We fit 75 kW variable-speed drives into ventilated steel cabinets. We need a three-phase AC line reactor to wire between the mains and each drive, to cut harmonic current and inrush.

1. Supply: 400 V, 50 Hz, 200 A a phase, continuous, in 40 °C cabinet air without a fan.
2. Voltage drop at 200 A: 2 to 4 % of the phase voltage.
3. Overload: 300 A for one minute, keeping at least 85 % of the inductance.
4. Total loss: 280 W at most at 200 A with a drive's harmonics. Winding temperature rise: 100 K at most.
5. Fault: 5 kA for 0.1 s until the fuses clear, through a phase or to the earthed frame.
6. Live metal to earthed metal, and phase to phase: at least 5.5 mm through air and 6.3 mm over surfaces. The cabinet door is interlocked, so open construction is allowed.
7. Space: 280 wide, 220 deep and 240 mm high, without cables.
8. Mass: 28 kg at most. It must hang from a lifting beam with two hooks.
9. Fixing: four M8 or M10 bolts in the cabinet's floor plate, 216 mm apart across the width and 126 mm front to back.
10. Cables: six 95 mm² cables with M10 lugs, connected from the front, mains side high and drive side low. Each lands on a flat end 25 mm wide, with an 11 mm hole 12.5 mm from the tip, and must stand 200 N while the cable is dressed. The earth lead has an M8 ring lug.
11. Ten years of daily heating and cooling with no retightening inside the unit.
12. Volume: 2,000 a year. Works cost: €200 at most.
13. Our own transformer shop will make it. New tooling must stay under €15,000, and the shop has no fusion welders.

## Design

**What 3 % at 200 A means**

Phase voltage is 231 V, so 3 % is 6.9 V. At 200 A that is 35 mΩ, or 0.11 mH at 50 Hz. The core must hold this at 300 A, so it has to run well below saturation at 200 A.

The other loads are:
- up to 280 W of heat to lose without a fan
- a magnetic pull that pulses 100 times a second
- 200 N on a cable end
- the unit's own weight on two hooks

**One core or three, and other main choices**

| Choice | Taken | Rejected, and why |
|---|---|---|
| Core | one core with three limbs; balanced fluxes add to zero, so no return limb is needed | three single-phase cores: about 3.5 litres of steel against 2.4, some 8 kg more, which breaks the 28 kg limit |
| Core shape | rectangles, all from 40 mm strip | E-shaped laminations: a large blanking die of their own, against the tooling limit |
| Conductor | aluminium foil, about 3 kg | copper of equal resistance: about 6 kg, dearer per kilogram, and mass right at the limit |
| Air gap | four of 1 mm in each limb | one of 4 mm: its stray field spreads about 4 mm, and the foil starts 3.5 mm from the limb's side |
| Pulling the core together | rods in the coil's air ducts | rods through the limbs: an 8 mm hole takes a fifth of the 40 mm width. Rods outside the coils: four to five times the bending in their lugs |
| Cooling ducts | front and rear of each coil | ducts on all four sides: 12 mm more a side makes the coils 321 mm wide overall |

The cost limit settles the aluminium.

**Ten turns on a 40 x 77 mm limb**

- Inductance: µ0 N² A F / g = 4π·10⁻⁷ x 100 x 0.00308 x 1.15 / 0.004 = 0.111 mH. The 1.15 for fringing is an estimate.
- Flux density: 0.111 mH x 283 A / (10 x 0.00296 m² of net steel) = 1.06 T at the peak. At 300 A it is 1.6 T.
- Eight turns with the same inductance would reach 2.0 T at 300 A, which saturates the steel.

The yokes are 40 mm high, the same as the limb's width, so they share its strip and, between the bolt holes, its flux density. At the middle hole 0.87 of the flux passes through 29 mm of steel: 1.06 x 0.87 x 40 / 29 = 1.3 T.

The foil is 90 x 1.2 mm, 108 mm², and runs at 1.85 A/mm². With a mean turn of 0.35 m, a coil has about 1.3 mΩ hot. The three coils then lose 3 x 200² x 0.0013 = 156 W, before eddy currents and core loss.

**Fitting coils, air and insulation into the window**

The limbs stand 85 mm apart, which leaves 45 mm between them. Each coil side takes 0.5 mm of play, a 3 mm former, 15 mm of foil and paper and a 1 mm wrap. That leaves 6 mm between coils.

The coil is 106 mm high, so the foil has an 8 mm margin at both edges. With the former's wall that makes 11 mm of surface path to the limb.

Each coil stands on 12 mm board seats. Felt and a board block press it down from the upper yoke. Paired wedges lock the former to the limb at front and rear.

**Keeping the gaps shut**

The field in the gaps peaks at 0.89 T. The pull is B²A/2µ0 = 0.97 kN a limb. It tries to close the gaps, and the spacers are the stops.

Two M5 stainless rods a limb, tightened to 1.2 Nm, give 1.2 kN each, from T/(0.2 d). Conical washers take up the difference in heat growth. I estimate that 1.8 kN of the 2.4 kN remains hot.

**A frame that doesn't become a shorted turn**

Four steel angles squeeze the yokes through six M8 bolts. The four outer bolts have insulating sleeves and washers, because clamps and bolts would otherwise close turns round the flux. The two middle bolts conduct on purpose and join the front frame to the rear one, which is earthed at its foot. The loop that they close takes in equal and opposite flux from the two yokes. A steel floor plate under both feet would close another loop with the lower bolt, round part of the lower yoke's flux, so the front foot is insulated from the plate and from its own two fixing bolts. It lies between two 1 mm boards with slots of 11 x 18 mm. Slots of that size in the steel would leave an M10 bolt only 0.5 mm a side, and it could touch. The foot's own slots are therefore 14 x 21 mm, and the boards hold the bolts 1.5 mm clear of them. That is ample, as a turn round a limb's whole flux gives only 7.0 / 10 = 0.7 V. A third board under the rear foot keeps the unit level. Large washers, 24 mm across for M8 and 30 mm for M10, are to be packed with the unit, to spread the front bolts' load over the upper board; they aren't in the model yet.

The feet turn outward to reach the 216 x 126 mm fixings. The rear foot's slots are 11 x 18 mm.

**Cable ends at the front**

Each coil has two copper bars of 25 x 4 mm, at 2 A/mm². The bar on the foil's inner end rises to the upper pad, and the one on its outer end drops to the lower pad. The holes stand 21.5 mm in front of the coil, which leaves room for an M10 nut and spanner.

The upper bar has the longer lever, 43.5 mm. Stress is 200 x 43.5 / (25 x 4²/6) = 130 MPa, against a yield of 250 MPa.

In open air the tightest spot is between this bar's rounded heel and the tie lug behind it, 5.7 mm. An aramid strip stands between them and lengthens the open path to about 10 mm. Inside the coils solid insulation does the work: the foil lies 3.5 mm from the limb, behind the former, and 3 mm from the earthed rods, which have 0.8 mm sleeves.

**Pieces and processes at 2,000 a year**

| Pieces | Material | Process, and what it asks |
|---|---|---|
| Yokes, limb blocks | electrical steel M400-50A | pierce and crop strip, stack, bond; plain rectangles. Over three million laminations a year pay for the tool |
| Feet, top clamps | galvanised steel DX51D, 2.5 mm | laser and brake, no press tool; inner radius one thickness |
| Tie lugs | aluminium 6061-T6, tinned | saw from one extruded section, drill |
| Formers, wraps, edge packing | insulation winding | wind; even wall, round corners |
| Coils | aluminium winding: foil and paper | foil winder |
| Bars | copper ETP, tinned | pierce, crop, bend; cold pressure weld to the foil, so no fusion welder |
| Spacers, seats, press blocks, wedges, foot boards | GPO-3 laminate | saw from board; mill the slots in the foot boards |
| Duct sticks; sleeves | pultruded GRP; filament-wound GRP | saw to length |
| Strips; felt pads; labels | aramid paper; felt; polyester film | steel-rule die |

Bought parts are the M8 bolts, nuts and washers, M5 stainless rods with nuts and conical washers, glass-epoxy washers, the M8 earth stud and the loose large washers.

**Assembly from the lower yoke up**

1. Wind each coil on its former, with sticks, strip and bars in place.
2. Glue up the limbs in a jig, all to one height, with the top spacers laid on dry.
3. Glue the boards to the feet, bolt feet and lower lugs to the lower yoke and screw in the rods.
4. Glue on limbs and seats, lower the coils, sleeve the rods and drive the wedges.
5. Hang the upper lugs on the rods. Lay on felt, blocks and upper yoke, measure each phase and pick the top spacers.
6. Glue the top spacers and yoke, bolt on the top clamps and tighten the rods.
7. Mask the contacts, impregnate with varnish and bake. Fit the earth nut and labels.

**Check against the brief**

| Need | Verdict |
|---|---|
| 1. 200 A, 400 V, no fan | to be tested with the temperature rise |
| 2. Drop 2 to 4 % | met by calculation: 7.0 V, 3.0 % |
| 3. 85 % of inductance at 300 A | to be tested; 1.6 T in the limbs and about 1.9 T beside the yokes' middle holes. I expect about 97 % |
| 4. 280 W, 100 K | to be tested; estimated loss 240 W |
| 5. 5 kA for 0.1 s | to be tested; the foil warms by under 5 K, and each middle bolt has 36 mm² where about 27 is needed. The upper frame is earthed only through the M5 stainless rods, 14 mm² each; the six share a fault to it, and 5 kA warms them by about 70 K in 0.1 s. A fault from the foil straight to one rod can put 6² = 36 times that heat into it and melt it; whether the other five then keep the upper frame earthed is part of the test. Before release the rear top clamp needs its own earth strap to the rear foot, sized for the full 5 kA |
| 6. 5.5 and 6.3 mm | met in open air with the strip in place: about 10 mm round it. The 5.7 mm straight at the worst place is too close to count on with tolerances. To be tested where formers and rod sleeves insulate, with the foil only 3 mm from the rods |
| 7. Space | met: 250 x 192.5 x 216 mm, within 280 x 220 x 240 mm |
| 8. 28 kg, two hooks | met: 24.9 kg, about 122 N on each of two diagonally opposite 9 mm holes in the top clamps, by shackles or eye bolts. Over 21 mm of flange that gives 122 x 12 / (21 x 2.5²/6) = 67 MPa, against a tensile strength of at least 270 MPa |
| 9. Fixings | met: 216 x 126 mm, for M8 or M10 bolts, with the front foot insulated from a steel floor plate and from its bolts |
| 10. Cable ends, 200 N, earth lug | ends and earth lug met. At 200 N the bars see 130 MPa at worst; their hold in the coils is to be tested |
| 11. Ten years without retightening | to be tested by repeated heating and cooling, measuring what preload the rods and frame bolts keep |
| 12. €200 | not costed; aluminium foil, common strip and plain board serve it, but parts and labour must be added up before release |
| 13. Tooling, no fusion welding | no fusion welds; tooling not costed, so the lamination tool, lug extrusion die, cold-weld dies and jigs still have to be priced against €15,000 |

I accept these weak spots:
- The bare gap at the upper bars has only 0.2 mm in hand, so the strip must stay in place.
- At 300 A the pull rises to 2.2 kN, above the hot preload. It still only closes the gaps, but hum must be checked.
- The core saturates in a fault, so the fuses must limit the current.
- Seats and felt hold the outer coils on their inner side only.
- The limb blocks have no earth bond of their own.
- The front strips must be bent aside to reach the frame bolts and the front floor bolts.
- The earth stud is at the back, so its lead is best fitted early.
- A failed coil means changing the whole unit.

design.py (build123d, millimetres) builds the pieces and their assembly, and ends with product, the parts list, where each made piece names the folder of its shop programs. Its other words: joins: how the copies of a body hold; flexible: thin and springy; order: each copy with the way it comes from, and how far; yearly: how many are made in a year; spec: the ratings, loads, sizes and flows of such a product.

FILE: design.py
"""Three-phase AC line reactor, foil wound: 400 V, 200 A, 0.11 mH."""
from math import acos, cos, sin

from build123d import *


VOLTS, AMPS, HZ = 400, 200, 50

# Core
PITCH = 85
LIMB_W = 40
STACK = 77
LAMINATION = 0.5
YOKE_H = 40
YOKE_L = 2 * PITCH + LIMB_W
FOOT_BOARD_T = 1  # the feet stand on boards
YOKE_INSET = 2.5  # from the underside of the feet, and from the top of the top clamps
YOKE_Z = FOOT_BOARD_T + YOKE_INSET
BLOCKS, BLOCK_H = 3, 42  # in each limb
GAP = 1
WINDOW_Z = YOKE_Z + YOKE_H
WINDOW_H = BLOCKS * BLOCK_H + (BLOCKS + 1) * GAP
MID_Z = WINDOW_Z + WINDOW_H / 2
HEIGHT = 2 * MID_Z - FOOT_BOARD_T
LIMBS = (-PITCH, 0, PITCH)

# Frame: the clamps lie on the yokes
SHEET, SHEET_R, CORNER_R = 2.5, 2.5, 2
CLAMP_Y = STACK / 2
FOOT_L, FOOT_WEB, FOOT_FLANGE = 250, 40, 38
TOP_L, TOP_WEB, TOP_FLANGE = 245, 42, 22
SLOT_W, SLOT_L = 11, 18  # for M8 or M10 mounting bolts
FRONT_SLOT_W, FRONT_SLOT_L = 14, 21  # the boards hold the bolts clear of this foot, or the floor plate would close a turn
FOOT_BOARD_W = 32  # boards lie under and over the front foot, and under the rear one to keep it level
SLOT_X, SLOT_Y = 108, 24.5
LIFT_D, LIFT_X, LIFT_Y = 9, 112, 14.5  # four holes for shackles or M8 eye bolts
BOLT_Z = YOKE_Z + YOKE_H / 2
BOLT_SPAN = 2 * (MID_Z - BOLT_Z)
BOLT_HOLE = 11
EARTH_X, EARTH_Y, EARTH_D = PITCH / 2, 28, 8  # M8 clinch stud for a ring lug

# Tie rods: two a limb run through the air ducts, between lugs on the yoke bolts.
# At 1.2 Nm they press the gaps shut with 2.4 kN (1.8 kN hot); the magnetic pull peaks at 1 kN
LUG_W, LUG_H, LUG_REACH, LUG_R = 24, 36, 16, 0.5
LUG_LEG_T, LUG_SHELF_T = 5, 6
LUG_BOLT_Z, LUG_TIE_Y, TIE_HOLE = 25.5, 11, 5.5
LUG_Z = BOLT_Z + LUG_BOLT_Z  # the face of a lower lug that looks at the coil
TIE_D, TIE_L = 5, 148
TIE_SLEEVE_D, TIE_SLEEVE_L = 7, 117

# Fasteners (thread, across flats, height; or bore, outside, thickness)
BOLT, BOLT_L = (8, 13, 5.3), 110
NUT = (8, 13, 6.8)
WASHER = (8.4, 16, 1.6)
SPRING_WASHER = (8.1, 14.8, 2)
INSULATING_WASHER = (8.4, 20, 2)  # with the sleeve it keeps an outer bolt from being a shorted turn
SLEEVE_D, SLEEVE_WALL, SLEEVE_L = 10, 0.8, 91
TIE_NUT = (TIE_D, 8, 4.7)
TIE_WASHER = (5.3, 11, 1.5)
STUD_L = 25

# Coil, from the limb outward
COIL_H = 106
SEAT_L, SEAT_W, SEAT_H = 50, 44, 12  # the coils stand on a seat in each window
PRESS_H, FELT_T = 5, 8  # the upper yoke holds them down by a block and a felt pad, squeezed to 7
COIL_Z = WINDOW_Z + SEAT_H
WEDGE_L, WEDGE_W = 100, 36
WEDGE_TIP, WEDGE_HEAD, WEDGE_ROOM = 1, 3.4, 4  # a pair at front and rear: one stands on the lug, one is driven
WEDGE_RISE = WEDGE_L * (WEDGE_TIP + WEDGE_HEAD - WEDGE_ROOM) / (WEDGE_HEAD - WEDGE_TIP)
LIMB_PLAY = 0.5
FORMER_X, FORMER_Y = LIMB_W / 2 + LIMB_PLAY, STACK / 2 + WEDGE_ROOM
FORMER_T, FORMER_R = 3, 2
STICK_W, DUCT, STICK_WAIST = 8, 12, 4
STICK_PITCH = 17
STICK_Y = FORMER_Y + FORMER_T + DUCT / 2
DUCT_Y = STICK_Y + DUCT / 2
BARRIER_W, BARRIER_T = 44, 0.5
BARRIER_NECK = 30  # inside the coil
CURL_R, CURL_ANGLE = 195, 15  # one curl for all six loose ends
TURNS, FOIL_W, FOIL_T = 10, 90, 1.2
BUILD, EYE_R = 15, 2
MARGIN = (COIL_H - FOIL_W) / 2
WRAP_T, WRAP_R = 1, 2

# Terminals: 25 mm bar ends, each with one hole for an M10 cable lug
BAR_W, BAR_T, BAR_R = 25, 4, 5
BAR_RELIEF_W = BAR_W + 1
PAD_HOLE, PAD_END = 11, 12.5
TIP_Y = 116
PAD_LIFT = 1  # of the upper pad over the coil
START_Y = DUCT_Y + BARRIER_T
FINISH_Y = START_Y + BAR_T + BUILD
START_LEG = COIL_H - MARGIN + PAD_LIFT + BAR_T
FINISH_LEG = COIL_H - MARGIN + BAR_R + BAR_T
START_Z = COIL_Z + MARGIN + START_LEG
FINISH_Z = COIL_Z + MARGIN + FOIL_W - FINISH_LEG
FRONT_Y = FINISH_Y + BAR_T + WRAP_T

# Centres of the corners that the foil is wound round: former, start bar, rear duct stick
EYE_X = FORMER_X + FORMER_T - EYE_R
EYE_FRONT = (BAR_W / 2, EYE_R - START_Y - BAR_T)
EYE_REAR = ((STICK_PITCH + STICK_W) / 2, DUCT_Y - EYE_R)
EYE_BOW = 1  # the foil bows out between them

# Labels
LABEL_W, LABEL_H, LABEL_T, LABEL_Z = 16, 13, 0.2, 10
PLATE_L, PLATE_W = 70, 40

ON_FLOOR = (Align.CENTER, Align.CENTER, Align.MIN)


def bent_angle(length, leg, flange, thickness, radius):
    """An L with its heel on the x axis: the leg rises along z, the flange runs toward -y."""
    with BuildPart() as angle:
        with BuildSketch(Plane.YZ) as section:
            Polygon((0, 0), (0, leg), (-thickness, leg), (-thickness, thickness), (-flange, thickness), (-flange, 0), align=None)
            fillet(section.vertices().sort_by_distance((-thickness, thickness, 0))[0], radius)
            fillet(section.vertices().sort_by_distance((0, 0, 0))[0], radius + thickness)
        extrude(amount=length / 2, both=True)
    return angle.part


def clamp(length, web, flange):
    with BuildPart() as part:
        add(bent_angle(length, web, flange, SHEET, SHEET_R))
        fillet(part.edges().filter_by(Axis.Z).group_by(Axis.Y)[0] + part.edges().filter_by(Axis.Y).group_by(Axis.Z)[-1], CORNER_R)
        with BuildSketch(Plane.XZ):
            with Locations(*[(x, YOKE_INSET + YOKE_H / 2) for x in LIMBS]):
                Circle(BOLT_HOLE / 2)
        extrude(amount=SHEET, mode=Mode.SUBTRACT)
    return part.part


def make_top_clamp():
    with BuildPart() as top:
        add(clamp(TOP_L, TOP_WEB, TOP_FLANGE))
        with Locations((-LIFT_X, -LIFT_Y, SHEET), (LIFT_X, -LIFT_Y, SHEET)):
            Hole(LIFT_D / 2, SHEET)
    return top.part


def slotted_foot(slot_l, slot_w):
    with BuildPart() as foot:
        add(clamp(FOOT_L, FOOT_WEB, FOOT_FLANGE))
        with BuildSketch():
            with Locations((-SLOT_X, -SLOT_Y), (SLOT_X, -SLOT_Y)):
                SlotOverall(slot_l, slot_w, rotation=90)
        extrude(amount=SHEET, mode=Mode.SUBTRACT)
    return foot.part


def make_front_foot():
    return slotted_foot(FRONT_SLOT_L, FRONT_SLOT_W)


def make_foot_board():
    """It lies on the flat of a foot's flange, in the foot's own coordinates."""
    with BuildPart() as board:
        with BuildSketch():
            with Locations((0, -FOOT_FLANGE)):
                Rectangle(FOOT_L, FOOT_BOARD_W, align=(Align.CENTER, Align.MIN))
            with Locations((-SLOT_X, -SLOT_Y), (SLOT_X, -SLOT_Y)):
                SlotOverall(SLOT_L, SLOT_W, rotation=90, mode=Mode.SUBTRACT)
        extrude(amount=FOOT_BOARD_T)
    return board.part


def make_rear_foot():
    with BuildPart() as foot:
        add(slotted_foot(SLOT_L, SLOT_W))
        with Locations((EARTH_X, -EARTH_Y, SHEET)):
            Hole(EARTH_D / 2, SHEET)
    return foot.part


def make_tie_lug():
    with BuildPart() as lug:
        with BuildSketch(Plane.YZ) as section:
            Rectangle(LUG_LEG_T, LUG_H, align=(Align.MAX, Align.MIN))
            Rectangle(LUG_REACH, LUG_SHELF_T, align=(Align.MAX, Align.MIN))
            fillet(section.vertices(), LUG_R)
        extrude(amount=LUG_W / 2, both=True)
        with Locations(Pos(0, -LUG_LEG_T, LUG_BOLT_Z) * Rot(90, 0, 0)):
            Hole(BOLT_HOLE / 2, LUG_LEG_T)
        with Locations((0, -LUG_TIE_Y, LUG_SHELF_T)):
            Hole(TIE_HOLE / 2, LUG_SHELF_T)
    return lug.part


def make_yoke():
    with BuildPart() as yoke:
        with BuildSketch(Plane.XZ):
            Rectangle(YOKE_L, YOKE_H)
            with Locations(*[(x, 0) for x in LIMBS]):
                Circle(BOLT_HOLE / 2, mode=Mode.SUBTRACT)
        extrude(amount=STACK / 2, both=True)
    return yoke.part


def slab(length, width, height):
    with BuildPart() as part:
        with BuildSketch():
            Rectangle(length, width)
        extrude(amount=height)
    return part.part


def make_limb_block():
    return slab(LIMB_W, STACK, BLOCK_H)


def make_gap_spacer():
    return slab(LIMB_W, STACK, GAP)


def make_coil_seat():
    return slab(SEAT_W, SEAT_L, SEAT_H)


def make_press_block():
    return slab(SEAT_W, SEAT_L, PRESS_H)


def make_felt_pad():
    return slab(SEAT_W, SEAT_L, FELT_T)


def make_wedge():
    """It stands on its head, with its square face on y = 0."""
    with BuildPart() as wedge:
        with BuildSketch(Plane.YZ):
            Polygon((0, 0), (WEDGE_HEAD, 0), (WEDGE_TIP, WEDGE_L), (0, WEDGE_L), align=None)
        extrude(amount=WEDGE_W / 2, both=True)
    return wedge.part


def make_former():
    with BuildPart() as former:
        with BuildSketch():
            RectangleRounded(2 * (FORMER_X + FORMER_T), 2 * (FORMER_Y + FORMER_T), FORMER_R + FORMER_T)
            RectangleRounded(2 * FORMER_X, 2 * FORMER_Y, FORMER_R, mode=Mode.SUBTRACT)
        extrude(amount=COIL_H)
    return former.part


def make_duct_stick():
    with BuildPart() as stick:
        with BuildSketch():
            Rectangle(STICK_W, DUCT)
            with GridLocations(STICK_W + STICK_WAIST, 0, 2, 1):
                Circle(STICK_W / 2, mode=Mode.SUBTRACT)
        extrude(amount=COIL_H)
    return stick.part


def coil_outline(build):
    """The outline of the coil after so much build over former, duct sticks and start bar."""
    with BuildSketch() as outline:
        with BuildLine():
            Line((0, EYE_FRONT[1]), EYE_FRONT)
            SagittaArc(EYE_FRONT, (EYE_X, -FORMER_Y), -EYE_BOW)
            Line((EYE_X, -FORMER_Y), (EYE_X, FORMER_Y))
            SagittaArc((EYE_X, FORMER_Y), EYE_REAR, -EYE_BOW)
            Line(EYE_REAR, (0, EYE_REAR[1]))
            mirror(about=Plane.YZ)
        make_face()
        offset(amount=EYE_R + build)
    return outline.sketch


def coil_band(height, build=BUILD):
    with BuildPart() as band:
        with BuildSketch():
            add(coil_outline(build))
            add(coil_outline(0), mode=Mode.SUBTRACT)
        extrude(amount=height)
    return band.part


def make_winding():
    return coil_band(FOIL_W)


def make_edge_packing():
    with BuildPart() as packing:
        add(coil_band(MARGIN - WRAP_T))
        fillet(packing.faces().sort_by(Axis.Z)[-1].outer_wire().edges(), WRAP_R)
        add(coil_band(MARGIN, BUILD - WRAP_R))  # flush with the wrap's rim, to bear on seat and felt
        with Locations((0, -START_Y - BAR_T, MARGIN)):  # pressed down under the start bar's bend
            Box(BAR_RELIEF_W, BAR_R, MARGIN + WRAP_T, mode=Mode.SUBTRACT)
    return packing.part


def wrap_outline(cover):
    """The wrap runs flat over the finish bar, and from its edges at a tangent onto the winding."""
    radius = EYE_R + BUILD - BAR_T
    slope = acos(radius / (EYE_R + BUILD))
    x, y = EYE_FRONT[0] + radius * sin(slope), EYE_FRONT[1] - radius * cos(slope)
    with BuildSketch() as outline:
        add(coil_outline(BUILD - BAR_T))
        Polygon((BAR_W / 2, -FINISH_Y), (x, y), (-x, y), (-BAR_W / 2, -FINISH_Y), align=None)
        offset(amount=BAR_T + cover)
    return outline.sketch


def wrapped_coil(cover):
    """The coil with so much wrap on it, turned over at both ends."""
    with BuildPart() as coil:
        with BuildSketch(Plane.XY.offset(WRAP_T - cover)):
            add(wrap_outline(cover))
        extrude(amount=COIL_H - 2 * (WRAP_T - cover))
        fillet(coil.edges().filter_by(Plane.XY), WRAP_R + cover)
    return coil.part


def make_wrap():
    with BuildPart() as wrap:
        add(wrapped_coil(WRAP_T))
        add(wrapped_coil(0), mode=Mode.SUBTRACT)
        with BuildSketch():
            add(wrap_outline(-WRAP_R))
        extrude(amount=COIL_H, mode=Mode.SUBTRACT)
        with Locations((0, -FINISH_Y - BAR_T / 2)):  # the finish bar leaves here
            Box(BAR_RELIEF_W, BAR_T, WRAP_R + WRAP_T, align=ON_FLOOR, mode=Mode.SUBTRACT)
    return wrap.part


def make_barrier():
    with BuildPart() as barrier:
        with BuildSketch(Plane.XY.offset(COIL_H / 2)):
            Rectangle(BARRIER_W, BARRIER_T, align=(Align.CENTER, Align.MAX))
        revolve(axis=Axis((0, -BARRIER_T - CURL_R, COIL_H / 2), (1, 0, 0)), revolution_arc=CURL_ANGLE)
        with BuildSketch():
            Rectangle(BARRIER_NECK, BARRIER_T, align=(Align.CENTER, Align.MAX))
        extrude(amount=COIL_H / 2)
        mirror(about=Plane.XY)
    return barrier.part


def terminal_bar(leg, reach):
    with BuildPart() as bar:
        add(bent_angle(BAR_W, leg, reach, BAR_T, BAR_R))
        with Locations((0, PAD_END - reach, BAR_T)):
            Hole(PAD_HOLE / 2, BAR_T)
    return bar.part


def make_start_bar():
    return terminal_bar(START_LEG, TIP_Y - START_Y)


def make_finish_bar():
    return terminal_bar(FINISH_LEG, TIP_Y - FINISH_Y)


def make_label():
    return slab(LABEL_W, LABEL_H, LABEL_T)


def make_rating_plate():
    return slab(PLATE_L, PLATE_W, LABEL_T)


def ring(bore, outside, height):
    with BuildPart() as part:
        with BuildSketch():
            Circle(outside / 2)
            Circle(bore / 2, mode=Mode.SUBTRACT)
        extrude(amount=height)
    return part.part


def make_sleeve():
    return ring(SLEEVE_D - 2 * SLEEVE_WALL, SLEEVE_D, SLEEVE_L)


def make_tie_sleeve():
    return ring(TIE_SLEEVE_D - 2 * SLEEVE_WALL, TIE_SLEEVE_D, TIE_SLEEVE_L)


def make_nut(thread, flats, height):
    with BuildPart() as nut:
        with BuildSketch():
            RegularPolygon(flats / 2, 6, major_radius=False)
            Circle(thread / 2, mode=Mode.SUBTRACT)
        extrude(amount=height)
    return nut.part


def make_bolt():
    thread, flats, head = BOLT
    with BuildPart() as bolt:
        with BuildSketch():
            RegularPolygon(flats / 2, 6, major_radius=False)
        extrude(amount=head)
        with BuildSketch():
            Circle(thread / 2)
        extrude(amount=-BOLT_L)
    return bolt.part


def make_tie_rod():
    with BuildPart() as rod:
        Cylinder(TIE_D / 2, TIE_L, align=(Align.CENTER, Align.CENTER, Align.MAX))
    return rod.part


def make_earth_stud():
    with BuildPart() as stud:
        Cylinder(EARTH_D / 2, STUD_L, align=ON_FLOOR)
    return stud.part


if __name__ == "__main__":
    yoke, block, spacer, top_clamp = make_yoke(), make_limb_block(), make_gap_spacer(), make_top_clamp()
    foot_board = make_foot_board()
    former, stick, barrier = make_former(), make_duct_stick(), make_barrier()
    winding, packing, wrap = make_winding(), make_edge_packing(), make_wrap()
    start_bar, finish_bar, label = make_start_bar(), make_finish_bar(), make_label()
    wedge, seat, press_block, felt = make_wedge(), make_coil_seat(), make_press_block(), make_felt_pad()
    bolt, nut, sleeve = make_bolt(), make_nut(*NUT), make_sleeve()
    washer, spring_washer, insulating_washer = ring(*WASHER), ring(*SPRING_WASHER), ring(*INSULATING_WASHER)
    lug, tie_rod, tie_sleeve = make_tie_lug(), make_tie_rod(), make_tie_sleeve()
    tie_washer, tie_nut = ring(*TIE_WASHER), make_nut(*TIE_NUT)

    coils = [Pos(x, 0, COIL_Z) for x in LIMBS]
    windows = (-PITCH / 2, PITCH / 2)
    sticks = GridLocations(STICK_PITCH, 2 * STICK_Y, 2, 2).locations
    sides = [Pos(x, 0) * Rot(0, 0, turn) for turn in (0, 180) for x in LIMBS]
    wedge_pair = (Pos(0, -FORMER_Y, LUG_Z), Pos(0, -STACK / 2, LUG_Z + WEDGE_RISE + WEDGE_L) * Rot(180, 0, 0))
    lug_ends = (Pos(0, 0, LUG_Z) * Rot(0, 180, 0), Pos(0, 0, 2 * MID_Z - LUG_Z))
    lugs = [side * Pos(0, -CLAMP_Y - SHEET) * end for end in lug_ends for side in sides]
    ties = [side * Pos(0, -CLAMP_Y - SHEET - LUG_TIE_Y) for side in sides]
    shelf = Pos(0, -LUG_TIE_Y, LUG_SHELF_T)

    # The middle bolts have no insulating washer: they earth the front frame, and the turn that they close links no net flux
    bolts = [(x, z) for z in (BOLT_Z, BOLT_Z + BOLT_SPAN) for x in LIMBS]
    grip = CLAMP_Y + SHEET + LUG_LEG_T
    fronts = [Pos(x, -grip, z) * Rot(90, 0, 0) for x, z in bolts]
    rears = [Pos(x, grip + (INSULATING_WASHER[2] if x else 0), z) * Rot(-90, 0, 0) for x, z in bolts]
    earth = Pos(-EARTH_X, CLAMP_Y + EARTH_Y, FOOT_BOARD_T)
    under_earth_spring = SHEET + 2 * WASHER[2]
    foot_boards = (Pos(0, -CLAMP_Y), Pos(0, -CLAMP_Y, FOOT_BOARD_T + SHEET), Pos(0, CLAMP_Y) * Rot(0, 0, 180))

    assembly = Compound(children=[
        Pos(0, -CLAMP_Y, FOOT_BOARD_T) * make_front_foot(),  # Front foot-1
        Pos(0, CLAMP_Y, FOOT_BOARD_T) * Rot(0, 0, 180) * make_rear_foot(),  # Rear foot-1
        *[at * foot_board for at in foot_boards],  # Foot board
        Pos(0, -CLAMP_Y, HEIGHT) * Rot(0, 180, 0) * top_clamp,  # Top clamp-1
        Pos(0, CLAMP_Y, HEIGHT) * Rot(180, 0, 0) * top_clamp,  # Top clamp-2
        *[Pos(0, 0, z) * yoke for z in (BOLT_Z, BOLT_Z + BOLT_SPAN)],  # Yoke
        *[Pos(x, 0, WINDOW_Z + GAP + i * (BLOCK_H + GAP)) * block for x in LIMBS for i in range(BLOCKS)],  # Limb block
        *[Pos(x, 0, WINDOW_Z + i * (BLOCK_H + GAP)) * spacer for x in LIMBS for i in range(BLOCKS + 1)],  # Gap spacer
        *[at * Pos(0, 0, -grip - SLEEVE_L / 2) * sleeve for at in fronts],  # Sleeve
        *[at * Pos(0, 0, WASHER[2]) * bolt for at in fronts],  # Bolt
        *[at * washer for at in fronts + rears],  # Washer
        *[Pos(x, grip, z) * Rot(-90, 0, 0) * insulating_washer for x, z in bolts if x],  # Insulating washer
        *[at * Pos(0, 0, WASHER[2]) * spring_washer for at in rears],  # Spring washer
        *[at * Pos(0, 0, WASHER[2] + SPRING_WASHER[2]) * nut for at in rears],  # Nut
        *[at * lug for at in lugs],  # Tie lug
        *[at * Pos(0, 0, MID_Z + TIE_L / 2) * tie_rod for at in ties],  # Tie rod
        *[at * Pos(0, 0, LUG_Z) * tie_sleeve for at in ties],  # Tie sleeve
        *[at * shelf * tie_washer for at in lugs],  # Tie washer
        *[at * shelf * Pos(0, 0, TIE_WASHER[2]) * tie_nut for at in lugs],  # Tie nut
        *[at * former for at in coils],  # Former
        *[at * place * stick for at in coils for place in sticks],  # Duct stick
        *[at * Pos(0, -DUCT_Y, COIL_H / 2) * barrier for at in coils],  # Barrier
        *[Pos(x, -START_Y, START_Z) * Rot(0, 180, 0) * start_bar for x in LIMBS],  # Start bar
        *[at * Pos(0, 0, MARGIN) * winding for at in coils],  # Winding
        *[at * end * packing for at in coils for end in (Pos(0, 0, MARGIN) * Rot(0, 180, 0), Pos(0, 0, MARGIN + FOIL_W))],  # Edge packing
        *[Pos(x, -FINISH_Y, FINISH_Z) * finish_bar for x in LIMBS],  # Finish bar
        *[at * wrap for at in coils],  # Wrap
        *[side * place * wedge for place in wedge_pair for side in sides],  # Wedge
        *[Pos(x, 0, WINDOW_Z) * seat for x in windows],  # Coil seat
        *[Pos(x, 0, WINDOW_Z + WINDOW_H - PRESS_H) * press_block for x in windows],  # Press block
        *[Pos(x, 0, WINDOW_Z + WINDOW_H - PRESS_H - FELT_T) * felt for x in windows],  # Felt pad
        *[at * Pos(0, -FRONT_Y, LABEL_Z) * Rot(90, 0, 0) * label for at in coils],  # Phase label
        Pos(0, 0, HEIGHT - YOKE_INSET) * make_rating_plate(),  # Rating plate-1
        earth * make_earth_stud(),  # Earth stud-1
        *[earth * Pos(0, 0, SHEET + i * WASHER[2]) * washer for i in range(2)],  # Earth washer
        earth * Pos(0, 0, under_earth_spring) * spring_washer,  # Earth spring washer-1
        earth * Pos(0, 0, under_earth_spring + SPRING_WASHER[2]) * nut,  # Earth nut-1
        earth * Pos(2 * LABEL_W, 0, SHEET) * label,  # Earth label-1
    ])

GALVANISED = {"material": "galvanised steel DX51D", "finish": "zinc steel"}
CORE = {"material": "electrical steel M400-50A", "finish": "#34383c paint"}  # dark varnish
CREAM = {"material": "insulation winding", "finish": "#d3cbad plastic"}
BOARD = {"material": "GPO-3 laminate", "finish": "#34383c plastic"}  # class F, like all insulation in the coils
TUBE = {"material": "filament-wound GRP", "finish": "#b9b57c plastic"}
BAR = {"material": "copper ETP", "finish": "tin"}  # hard drawn, R290: 250 MPa yield
FILM = {"material": "polyester film"}
SPRING = {"material": "spring steel", "finish": "zinc steel"}

UP, DOWN, FRONT, REAR = [0, 0, 1], [0, 0, -1], [0, -1, 0], [0, 1, 0]
PHASES, WINDOWS, TIES = (1, 2, 3), (1, 2), range(1, 7)


def copies(name, numbers):
    return [f"{name}-{n}" for n in numbers]


def put(names, way, travel):
    return {"put": names, "from": way, "travel": travel}


def limb_stack(n):
    """Spacers and blocks of limb n, from the bottom up."""
    stack = [f"Gap spacer-{(n - 1) * (BLOCKS + 1) + 1}"]
    for i in range(1, BLOCKS + 1):
        stack += [f"Limb block-{(n - 1) * BLOCKS + i}", f"Gap spacer-{(n - 1) * (BLOCKS + 1) + i + 1}"]
    return stack


def sticks_of(n):
    return copies("Duct stick", range(4 * n - 3, 4 * n + 1))


def phase_joins(n):
    # Glue is epoxy in the limb, adhesive under the label, and baked varnish elsewhere
    stack = ["Yoke-1", *limb_stack(n), "Yoke-2"]
    winding, former = f"Winding-{n}", f"Former-{n}"
    glued = [*zip(stack, stack[1:]), (winding, former), (f"Barrier-{n}", f"Start bar-{n}"), (f"Wrap-{n}", winding), (f"Phase label-{n}", f"Wrap-{n}")]
    glued += [(stick, former) for stick in sticks_of(n)]
    glued += [(packing, winding) for packing in copies("Edge packing", (2 * n - 1, 2 * n))]
    for k in (n, n + 3):
        standing, driven = copies("Wedge", (k, k + 6))
        glued += [(former, standing), (standing, driven), (driven, f"Limb block-{BLOCKS * n}"), (f"Tie sleeve-{k}", f"Tie rod-{k}")]
    # The copper bars are cold pressure welded to the aluminium foil, with no heat and no fusion
    return [[f"Start bar-{n}", winding, "weld"], [f"Finish bar-{n}", winding, "weld"], *[[a, b, "glue"] for a, b in glued]]


def limb_steps(n):
    # Glued up in a jig that lines up the blocks and presses all three limbs to one height
    first, *rest = limb_stack(n)
    return {"group": f"limb {n}", "steps": [{"put": [first]}, *[put([name], UP, 10) for name in rest]]}


def coil_steps(n):
    # Each bar is welded to its end of the foil just ahead of the coil, and the packing runs in with the foil
    return {"group": f"coil {n}", "steps": [
        {"put": [f"Former-{n}"]},
        put(sticks_of(n)[::2], FRONT, 20),
        put(sticks_of(n)[1::2], REAR, 20),
        put([f"Barrier-{n}"], FRONT, 20),
        put([f"Start bar-{n}"], FRONT, 20),
        {"put": [f"Winding-{n}"], "in_place": "wound"},
        {"put": copies("Edge packing", (2 * n - 1, 2 * n)), "in_place": "wound"},
        put([f"Finish bar-{n}"], FRONT, 20),
        {"put": [f"Wrap-{n}"], "in_place": "wound"},
    ]}


def bolt_steps(row, insulated):
    return [
        put(copies("Sleeve", row), REAR, 100),
        put(copies("Washer", row), FRONT, 5),
        put(copies("Bolt", row), FRONT, 120),
        put(copies("Insulating washer", insulated), REAR, 25),
        put(copies("Washer", [n + 6 for n in row]), REAR, 25),
        put(copies("Spring washer", row), REAR, 25),
        put(copies("Nut", row), REAR, 25),
    ]


product = {
    "name": "Three-phase AC line reactor",
    "yearly": 2000,
    "pieces": {
        "Front foot": {"folder": "front_foot", **GALVANISED},
        "Rear foot": {"folder": "rear_foot", **GALVANISED},
        "Top clamp": {"folder": "top_clamp", **GALVANISED},
        "Yoke": {"folder": "yoke", **CORE},
        "Limb block": {"folder": "limb_block", **CORE},
        "Gap spacer": {"folder": "gap_spacer", **BOARD},
        "Sleeve": {"folder": "sleeve", **TUBE},
        "Tie lug": {"folder": "tie_lug", "material": "aluminium 6061-T6", "finish": "tin"},
        "Tie sleeve": {"folder": "tie_sleeve", **TUBE},
        "Former": {"folder": "former", **CREAM},
        "Duct stick": {"folder": "duct_stick", "material": "pultruded GRP", "finish": "#d3cbad plastic"},
        "Barrier": {"folder": "barrier", "material": "aramid paper", "finish": "#eceef2 plastic", "flexible": True},  # bent aside to reach the bolts
        "Start bar": {"folder": "start_bar", **BAR},
        "Finish bar": {"folder": "finish_bar", **BAR},
        "Winding": {"folder": "winding", "material": "aluminium winding"},
        "Edge packing": {"folder": "edge_packing", **CREAM},
        "Wrap": {"folder": "wrap", **CREAM},
        "Wedge": {"folder": "wedge", **BOARD, "finish": "#b5b29b plastic"},
        "Foot board": {"folder": "foot_board", **BOARD},
        "Coil seat": {"folder": "coil_seat", **BOARD},
        "Press block": {"folder": "press_block", **BOARD},
        "Felt pad": {"folder": "felt_pad", "material": "felt", "finish": "#34383c plastic"},  # aramid felt, which the varnish sets hard
        "Phase label": {"folder": "label", **FILM, "finish": "white plastic"},
        "Earth label": {"folder": "label", **FILM, "finish": "yellow plastic"},
        "Rating plate": {"folder": "rating_plate", **FILM, "finish": "#b4b2b4 plastic"},
        "Bolt": {"bought": f"ISO4017 M8x{BOLT_L}"},  # this length is sold as DIN 933
        "Nut": {"bought": "ISO4032 M8"},
        "Washer": {"bought": "ISO7089 M8"},
        "Spring washer": {"bought": "spring lock washer DIN 127 B8", **SPRING, "grams": 1.6},
        "Insulating washer": {"bought": "glass-epoxy washer 8.4 x 20 x 2", "material": "G10 laminate", "finish": "#b9b57c plastic", "grams": 1},
        "Tie rod": {"bought": f"ROD M{TIE_D}x{TIE_L}", "material": "stainless steel 304", "finish": "stainless steel"},  # A2, so that it carries no flux
        "Tie washer": {"bought": "conical spring washer DIN 6796 M5", **SPRING, "grams": 0.7},
        "Tie nut": {"bought": f"ISO4032 M{TIE_D}"},
        "Earth stud": {"bought": f"STUD M{EARTH_D}x{STUD_L}"},
        "Earth washer": {"bought": "ISO7089 M8"},
        "Earth spring washer": {"bought": "spring lock washer DIN 127 B8", **SPRING, "grams": 1.6},
        "Earth nut": {"bought": "ISO4032 M8"},
    },
    "joins": [
        *[join for n in PHASES for join in phase_joins(n)],
        *[[f"Coil seat-{n}", "Yoke-1", "glue"] for n in WINDOWS],
        *[[f"Press block-{n}", other, "glue"] for n in WINDOWS for other in ("Yoke-2", f"Felt pad-{n}")],
        *[[f"Foot board-{n}", foot, "glue"] for n, foot in ((1, "Front foot-1"), (2, "Front foot-1"), (3, "Rear foot-1"))],
        ["Earth stud-1", "Rear foot-1", "press"],
        ["Earth label-1", "Rear foot-1", "glue"],
        ["Rating plate-1", "Yoke-2", "glue"],
    ],
    "order": [
        *[coil_steps(n) for n in PHASES],
        *[limb_steps(n) for n in PHASES],
        {"group": "insulated foot", "steps": [{"put": ["Front foot-1"]}, put(["Foot board-1"], DOWN, 10), put(["Foot board-2"], UP, 10)]},
        {"group": "earthed foot", "steps": [{"put": ["Rear foot-1"]}, put(["Earth stud-1"], DOWN, 30), put(["Foot board-3"], DOWN, 10)]},
        {"put": ["Yoke-1"]},
        put(["@insulated foot"], FRONT, 20),
        put(["@earthed foot"], REAR, 20),
        put(copies("Tie lug", (1, 2, 3)), FRONT, 20),
        put(copies("Tie lug", (4, 5, 6)), REAR, 20),
        *bolt_steps((1, 2, 3), (1, 2)),
        *[put(copies(name, row), way, 20) for name in ("Tie washer", "Tie nut") for row, way in (((1, 2, 3), FRONT), ((4, 5, 6), REAR))],
        put(copies("Tie rod", TIES), UP, 20),
        *[put([f"@limb {n}"], UP, 150) for n in PHASES],
        put(copies("Coil seat", WINDOWS), UP, 150),
        *[put([f"@coil {n}"], UP, 220) for n in PHASES],
        put(copies("Tie sleeve", TIES), UP, 170),
        put(copies("Wedge", TIES), UP, 170),
        put(copies("Wedge", range(7, 13)), UP, 150),  # driven tight; a head that would meet the upper lug is trimmed
        *[put(copies(name, range(7, 13)), UP, 50) for name in ("Tie lug", "Tie washer", "Tie nut")],
        put(copies("Felt pad", WINDOWS), UP, 60),
        put(copies("Press block", WINDOWS), UP, 60),
        put(["Yoke-2"], UP, 50),  # laid on dry first, to measure each phase and pick the top spacers
        put(["Top clamp-1", "Top clamp-2"], UP, 50),
        *bolt_steps((4, 5, 6), (3, 4)),
        # The tie nuts are drawn up now; the varnish dip then locks them. Earth nut and labels go on after the bake
        put(["Earth washer-1"], UP, 25),
        put(["Earth washer-2"], UP, 25),
        put(["Earth spring washer-1"], UP, 25),
        put(["Earth nut-1"], UP, 25),
        put(["Earth label-1", "Rating plate-1"], UP, 10),
        put(copies("Phase label", PHASES), FRONT, 10),
    ],
    "spec": {  # the loss is taken hot, with a drive's harmonics
        "volts": VOLTS, "amps": AMPS, "hz": HZ, "ka": 5, "watts_lost": 240, "cooling": "AN", "ip": 0, "grams": 24900,
        "size": [FOOT_L, TIP_Y + CLAMP_Y + FOOT_FLANGE, HEIGHT],
        "loads": [
            {"on": "Start bar-2", "newtons": 200, "way": DOWN, "at": [0, PAD_END - TIP_Y, START_Z]},  # a hand dresses a 95 mm2 cable
            {"on": "Top clamp-1", "newtons": 125, "way": UP, "at": [LIFT_X, -CLAMP_Y - LIFT_Y, HEIGHT]},  # it hangs by two of its lifting holes
        ],
        "mates": [
            # The pads have only the first of the standard's two holes
            *[[f"{name}-{n}", f"bar end {BAR_W}", [x, PAD_END - TIP_Y, z], UP]
              for name, z in (("Start bar", START_Z), ("Finish bar", FINISH_Z + BAR_T)) for n, x in zip(PHASES, LIMBS)],
            ["Earth stud-1", f"stud M{EARTH_D}"],
            ["Front foot-1", f"slots {FRONT_SLOT_W} x {FRONT_SLOT_L}, {2 * SLOT_X} apart"],
            ["Rear foot-1", f"slots {SLOT_W} x {SLOT_L}, {2 * SLOT_X} apart"],
        ],
    },
}
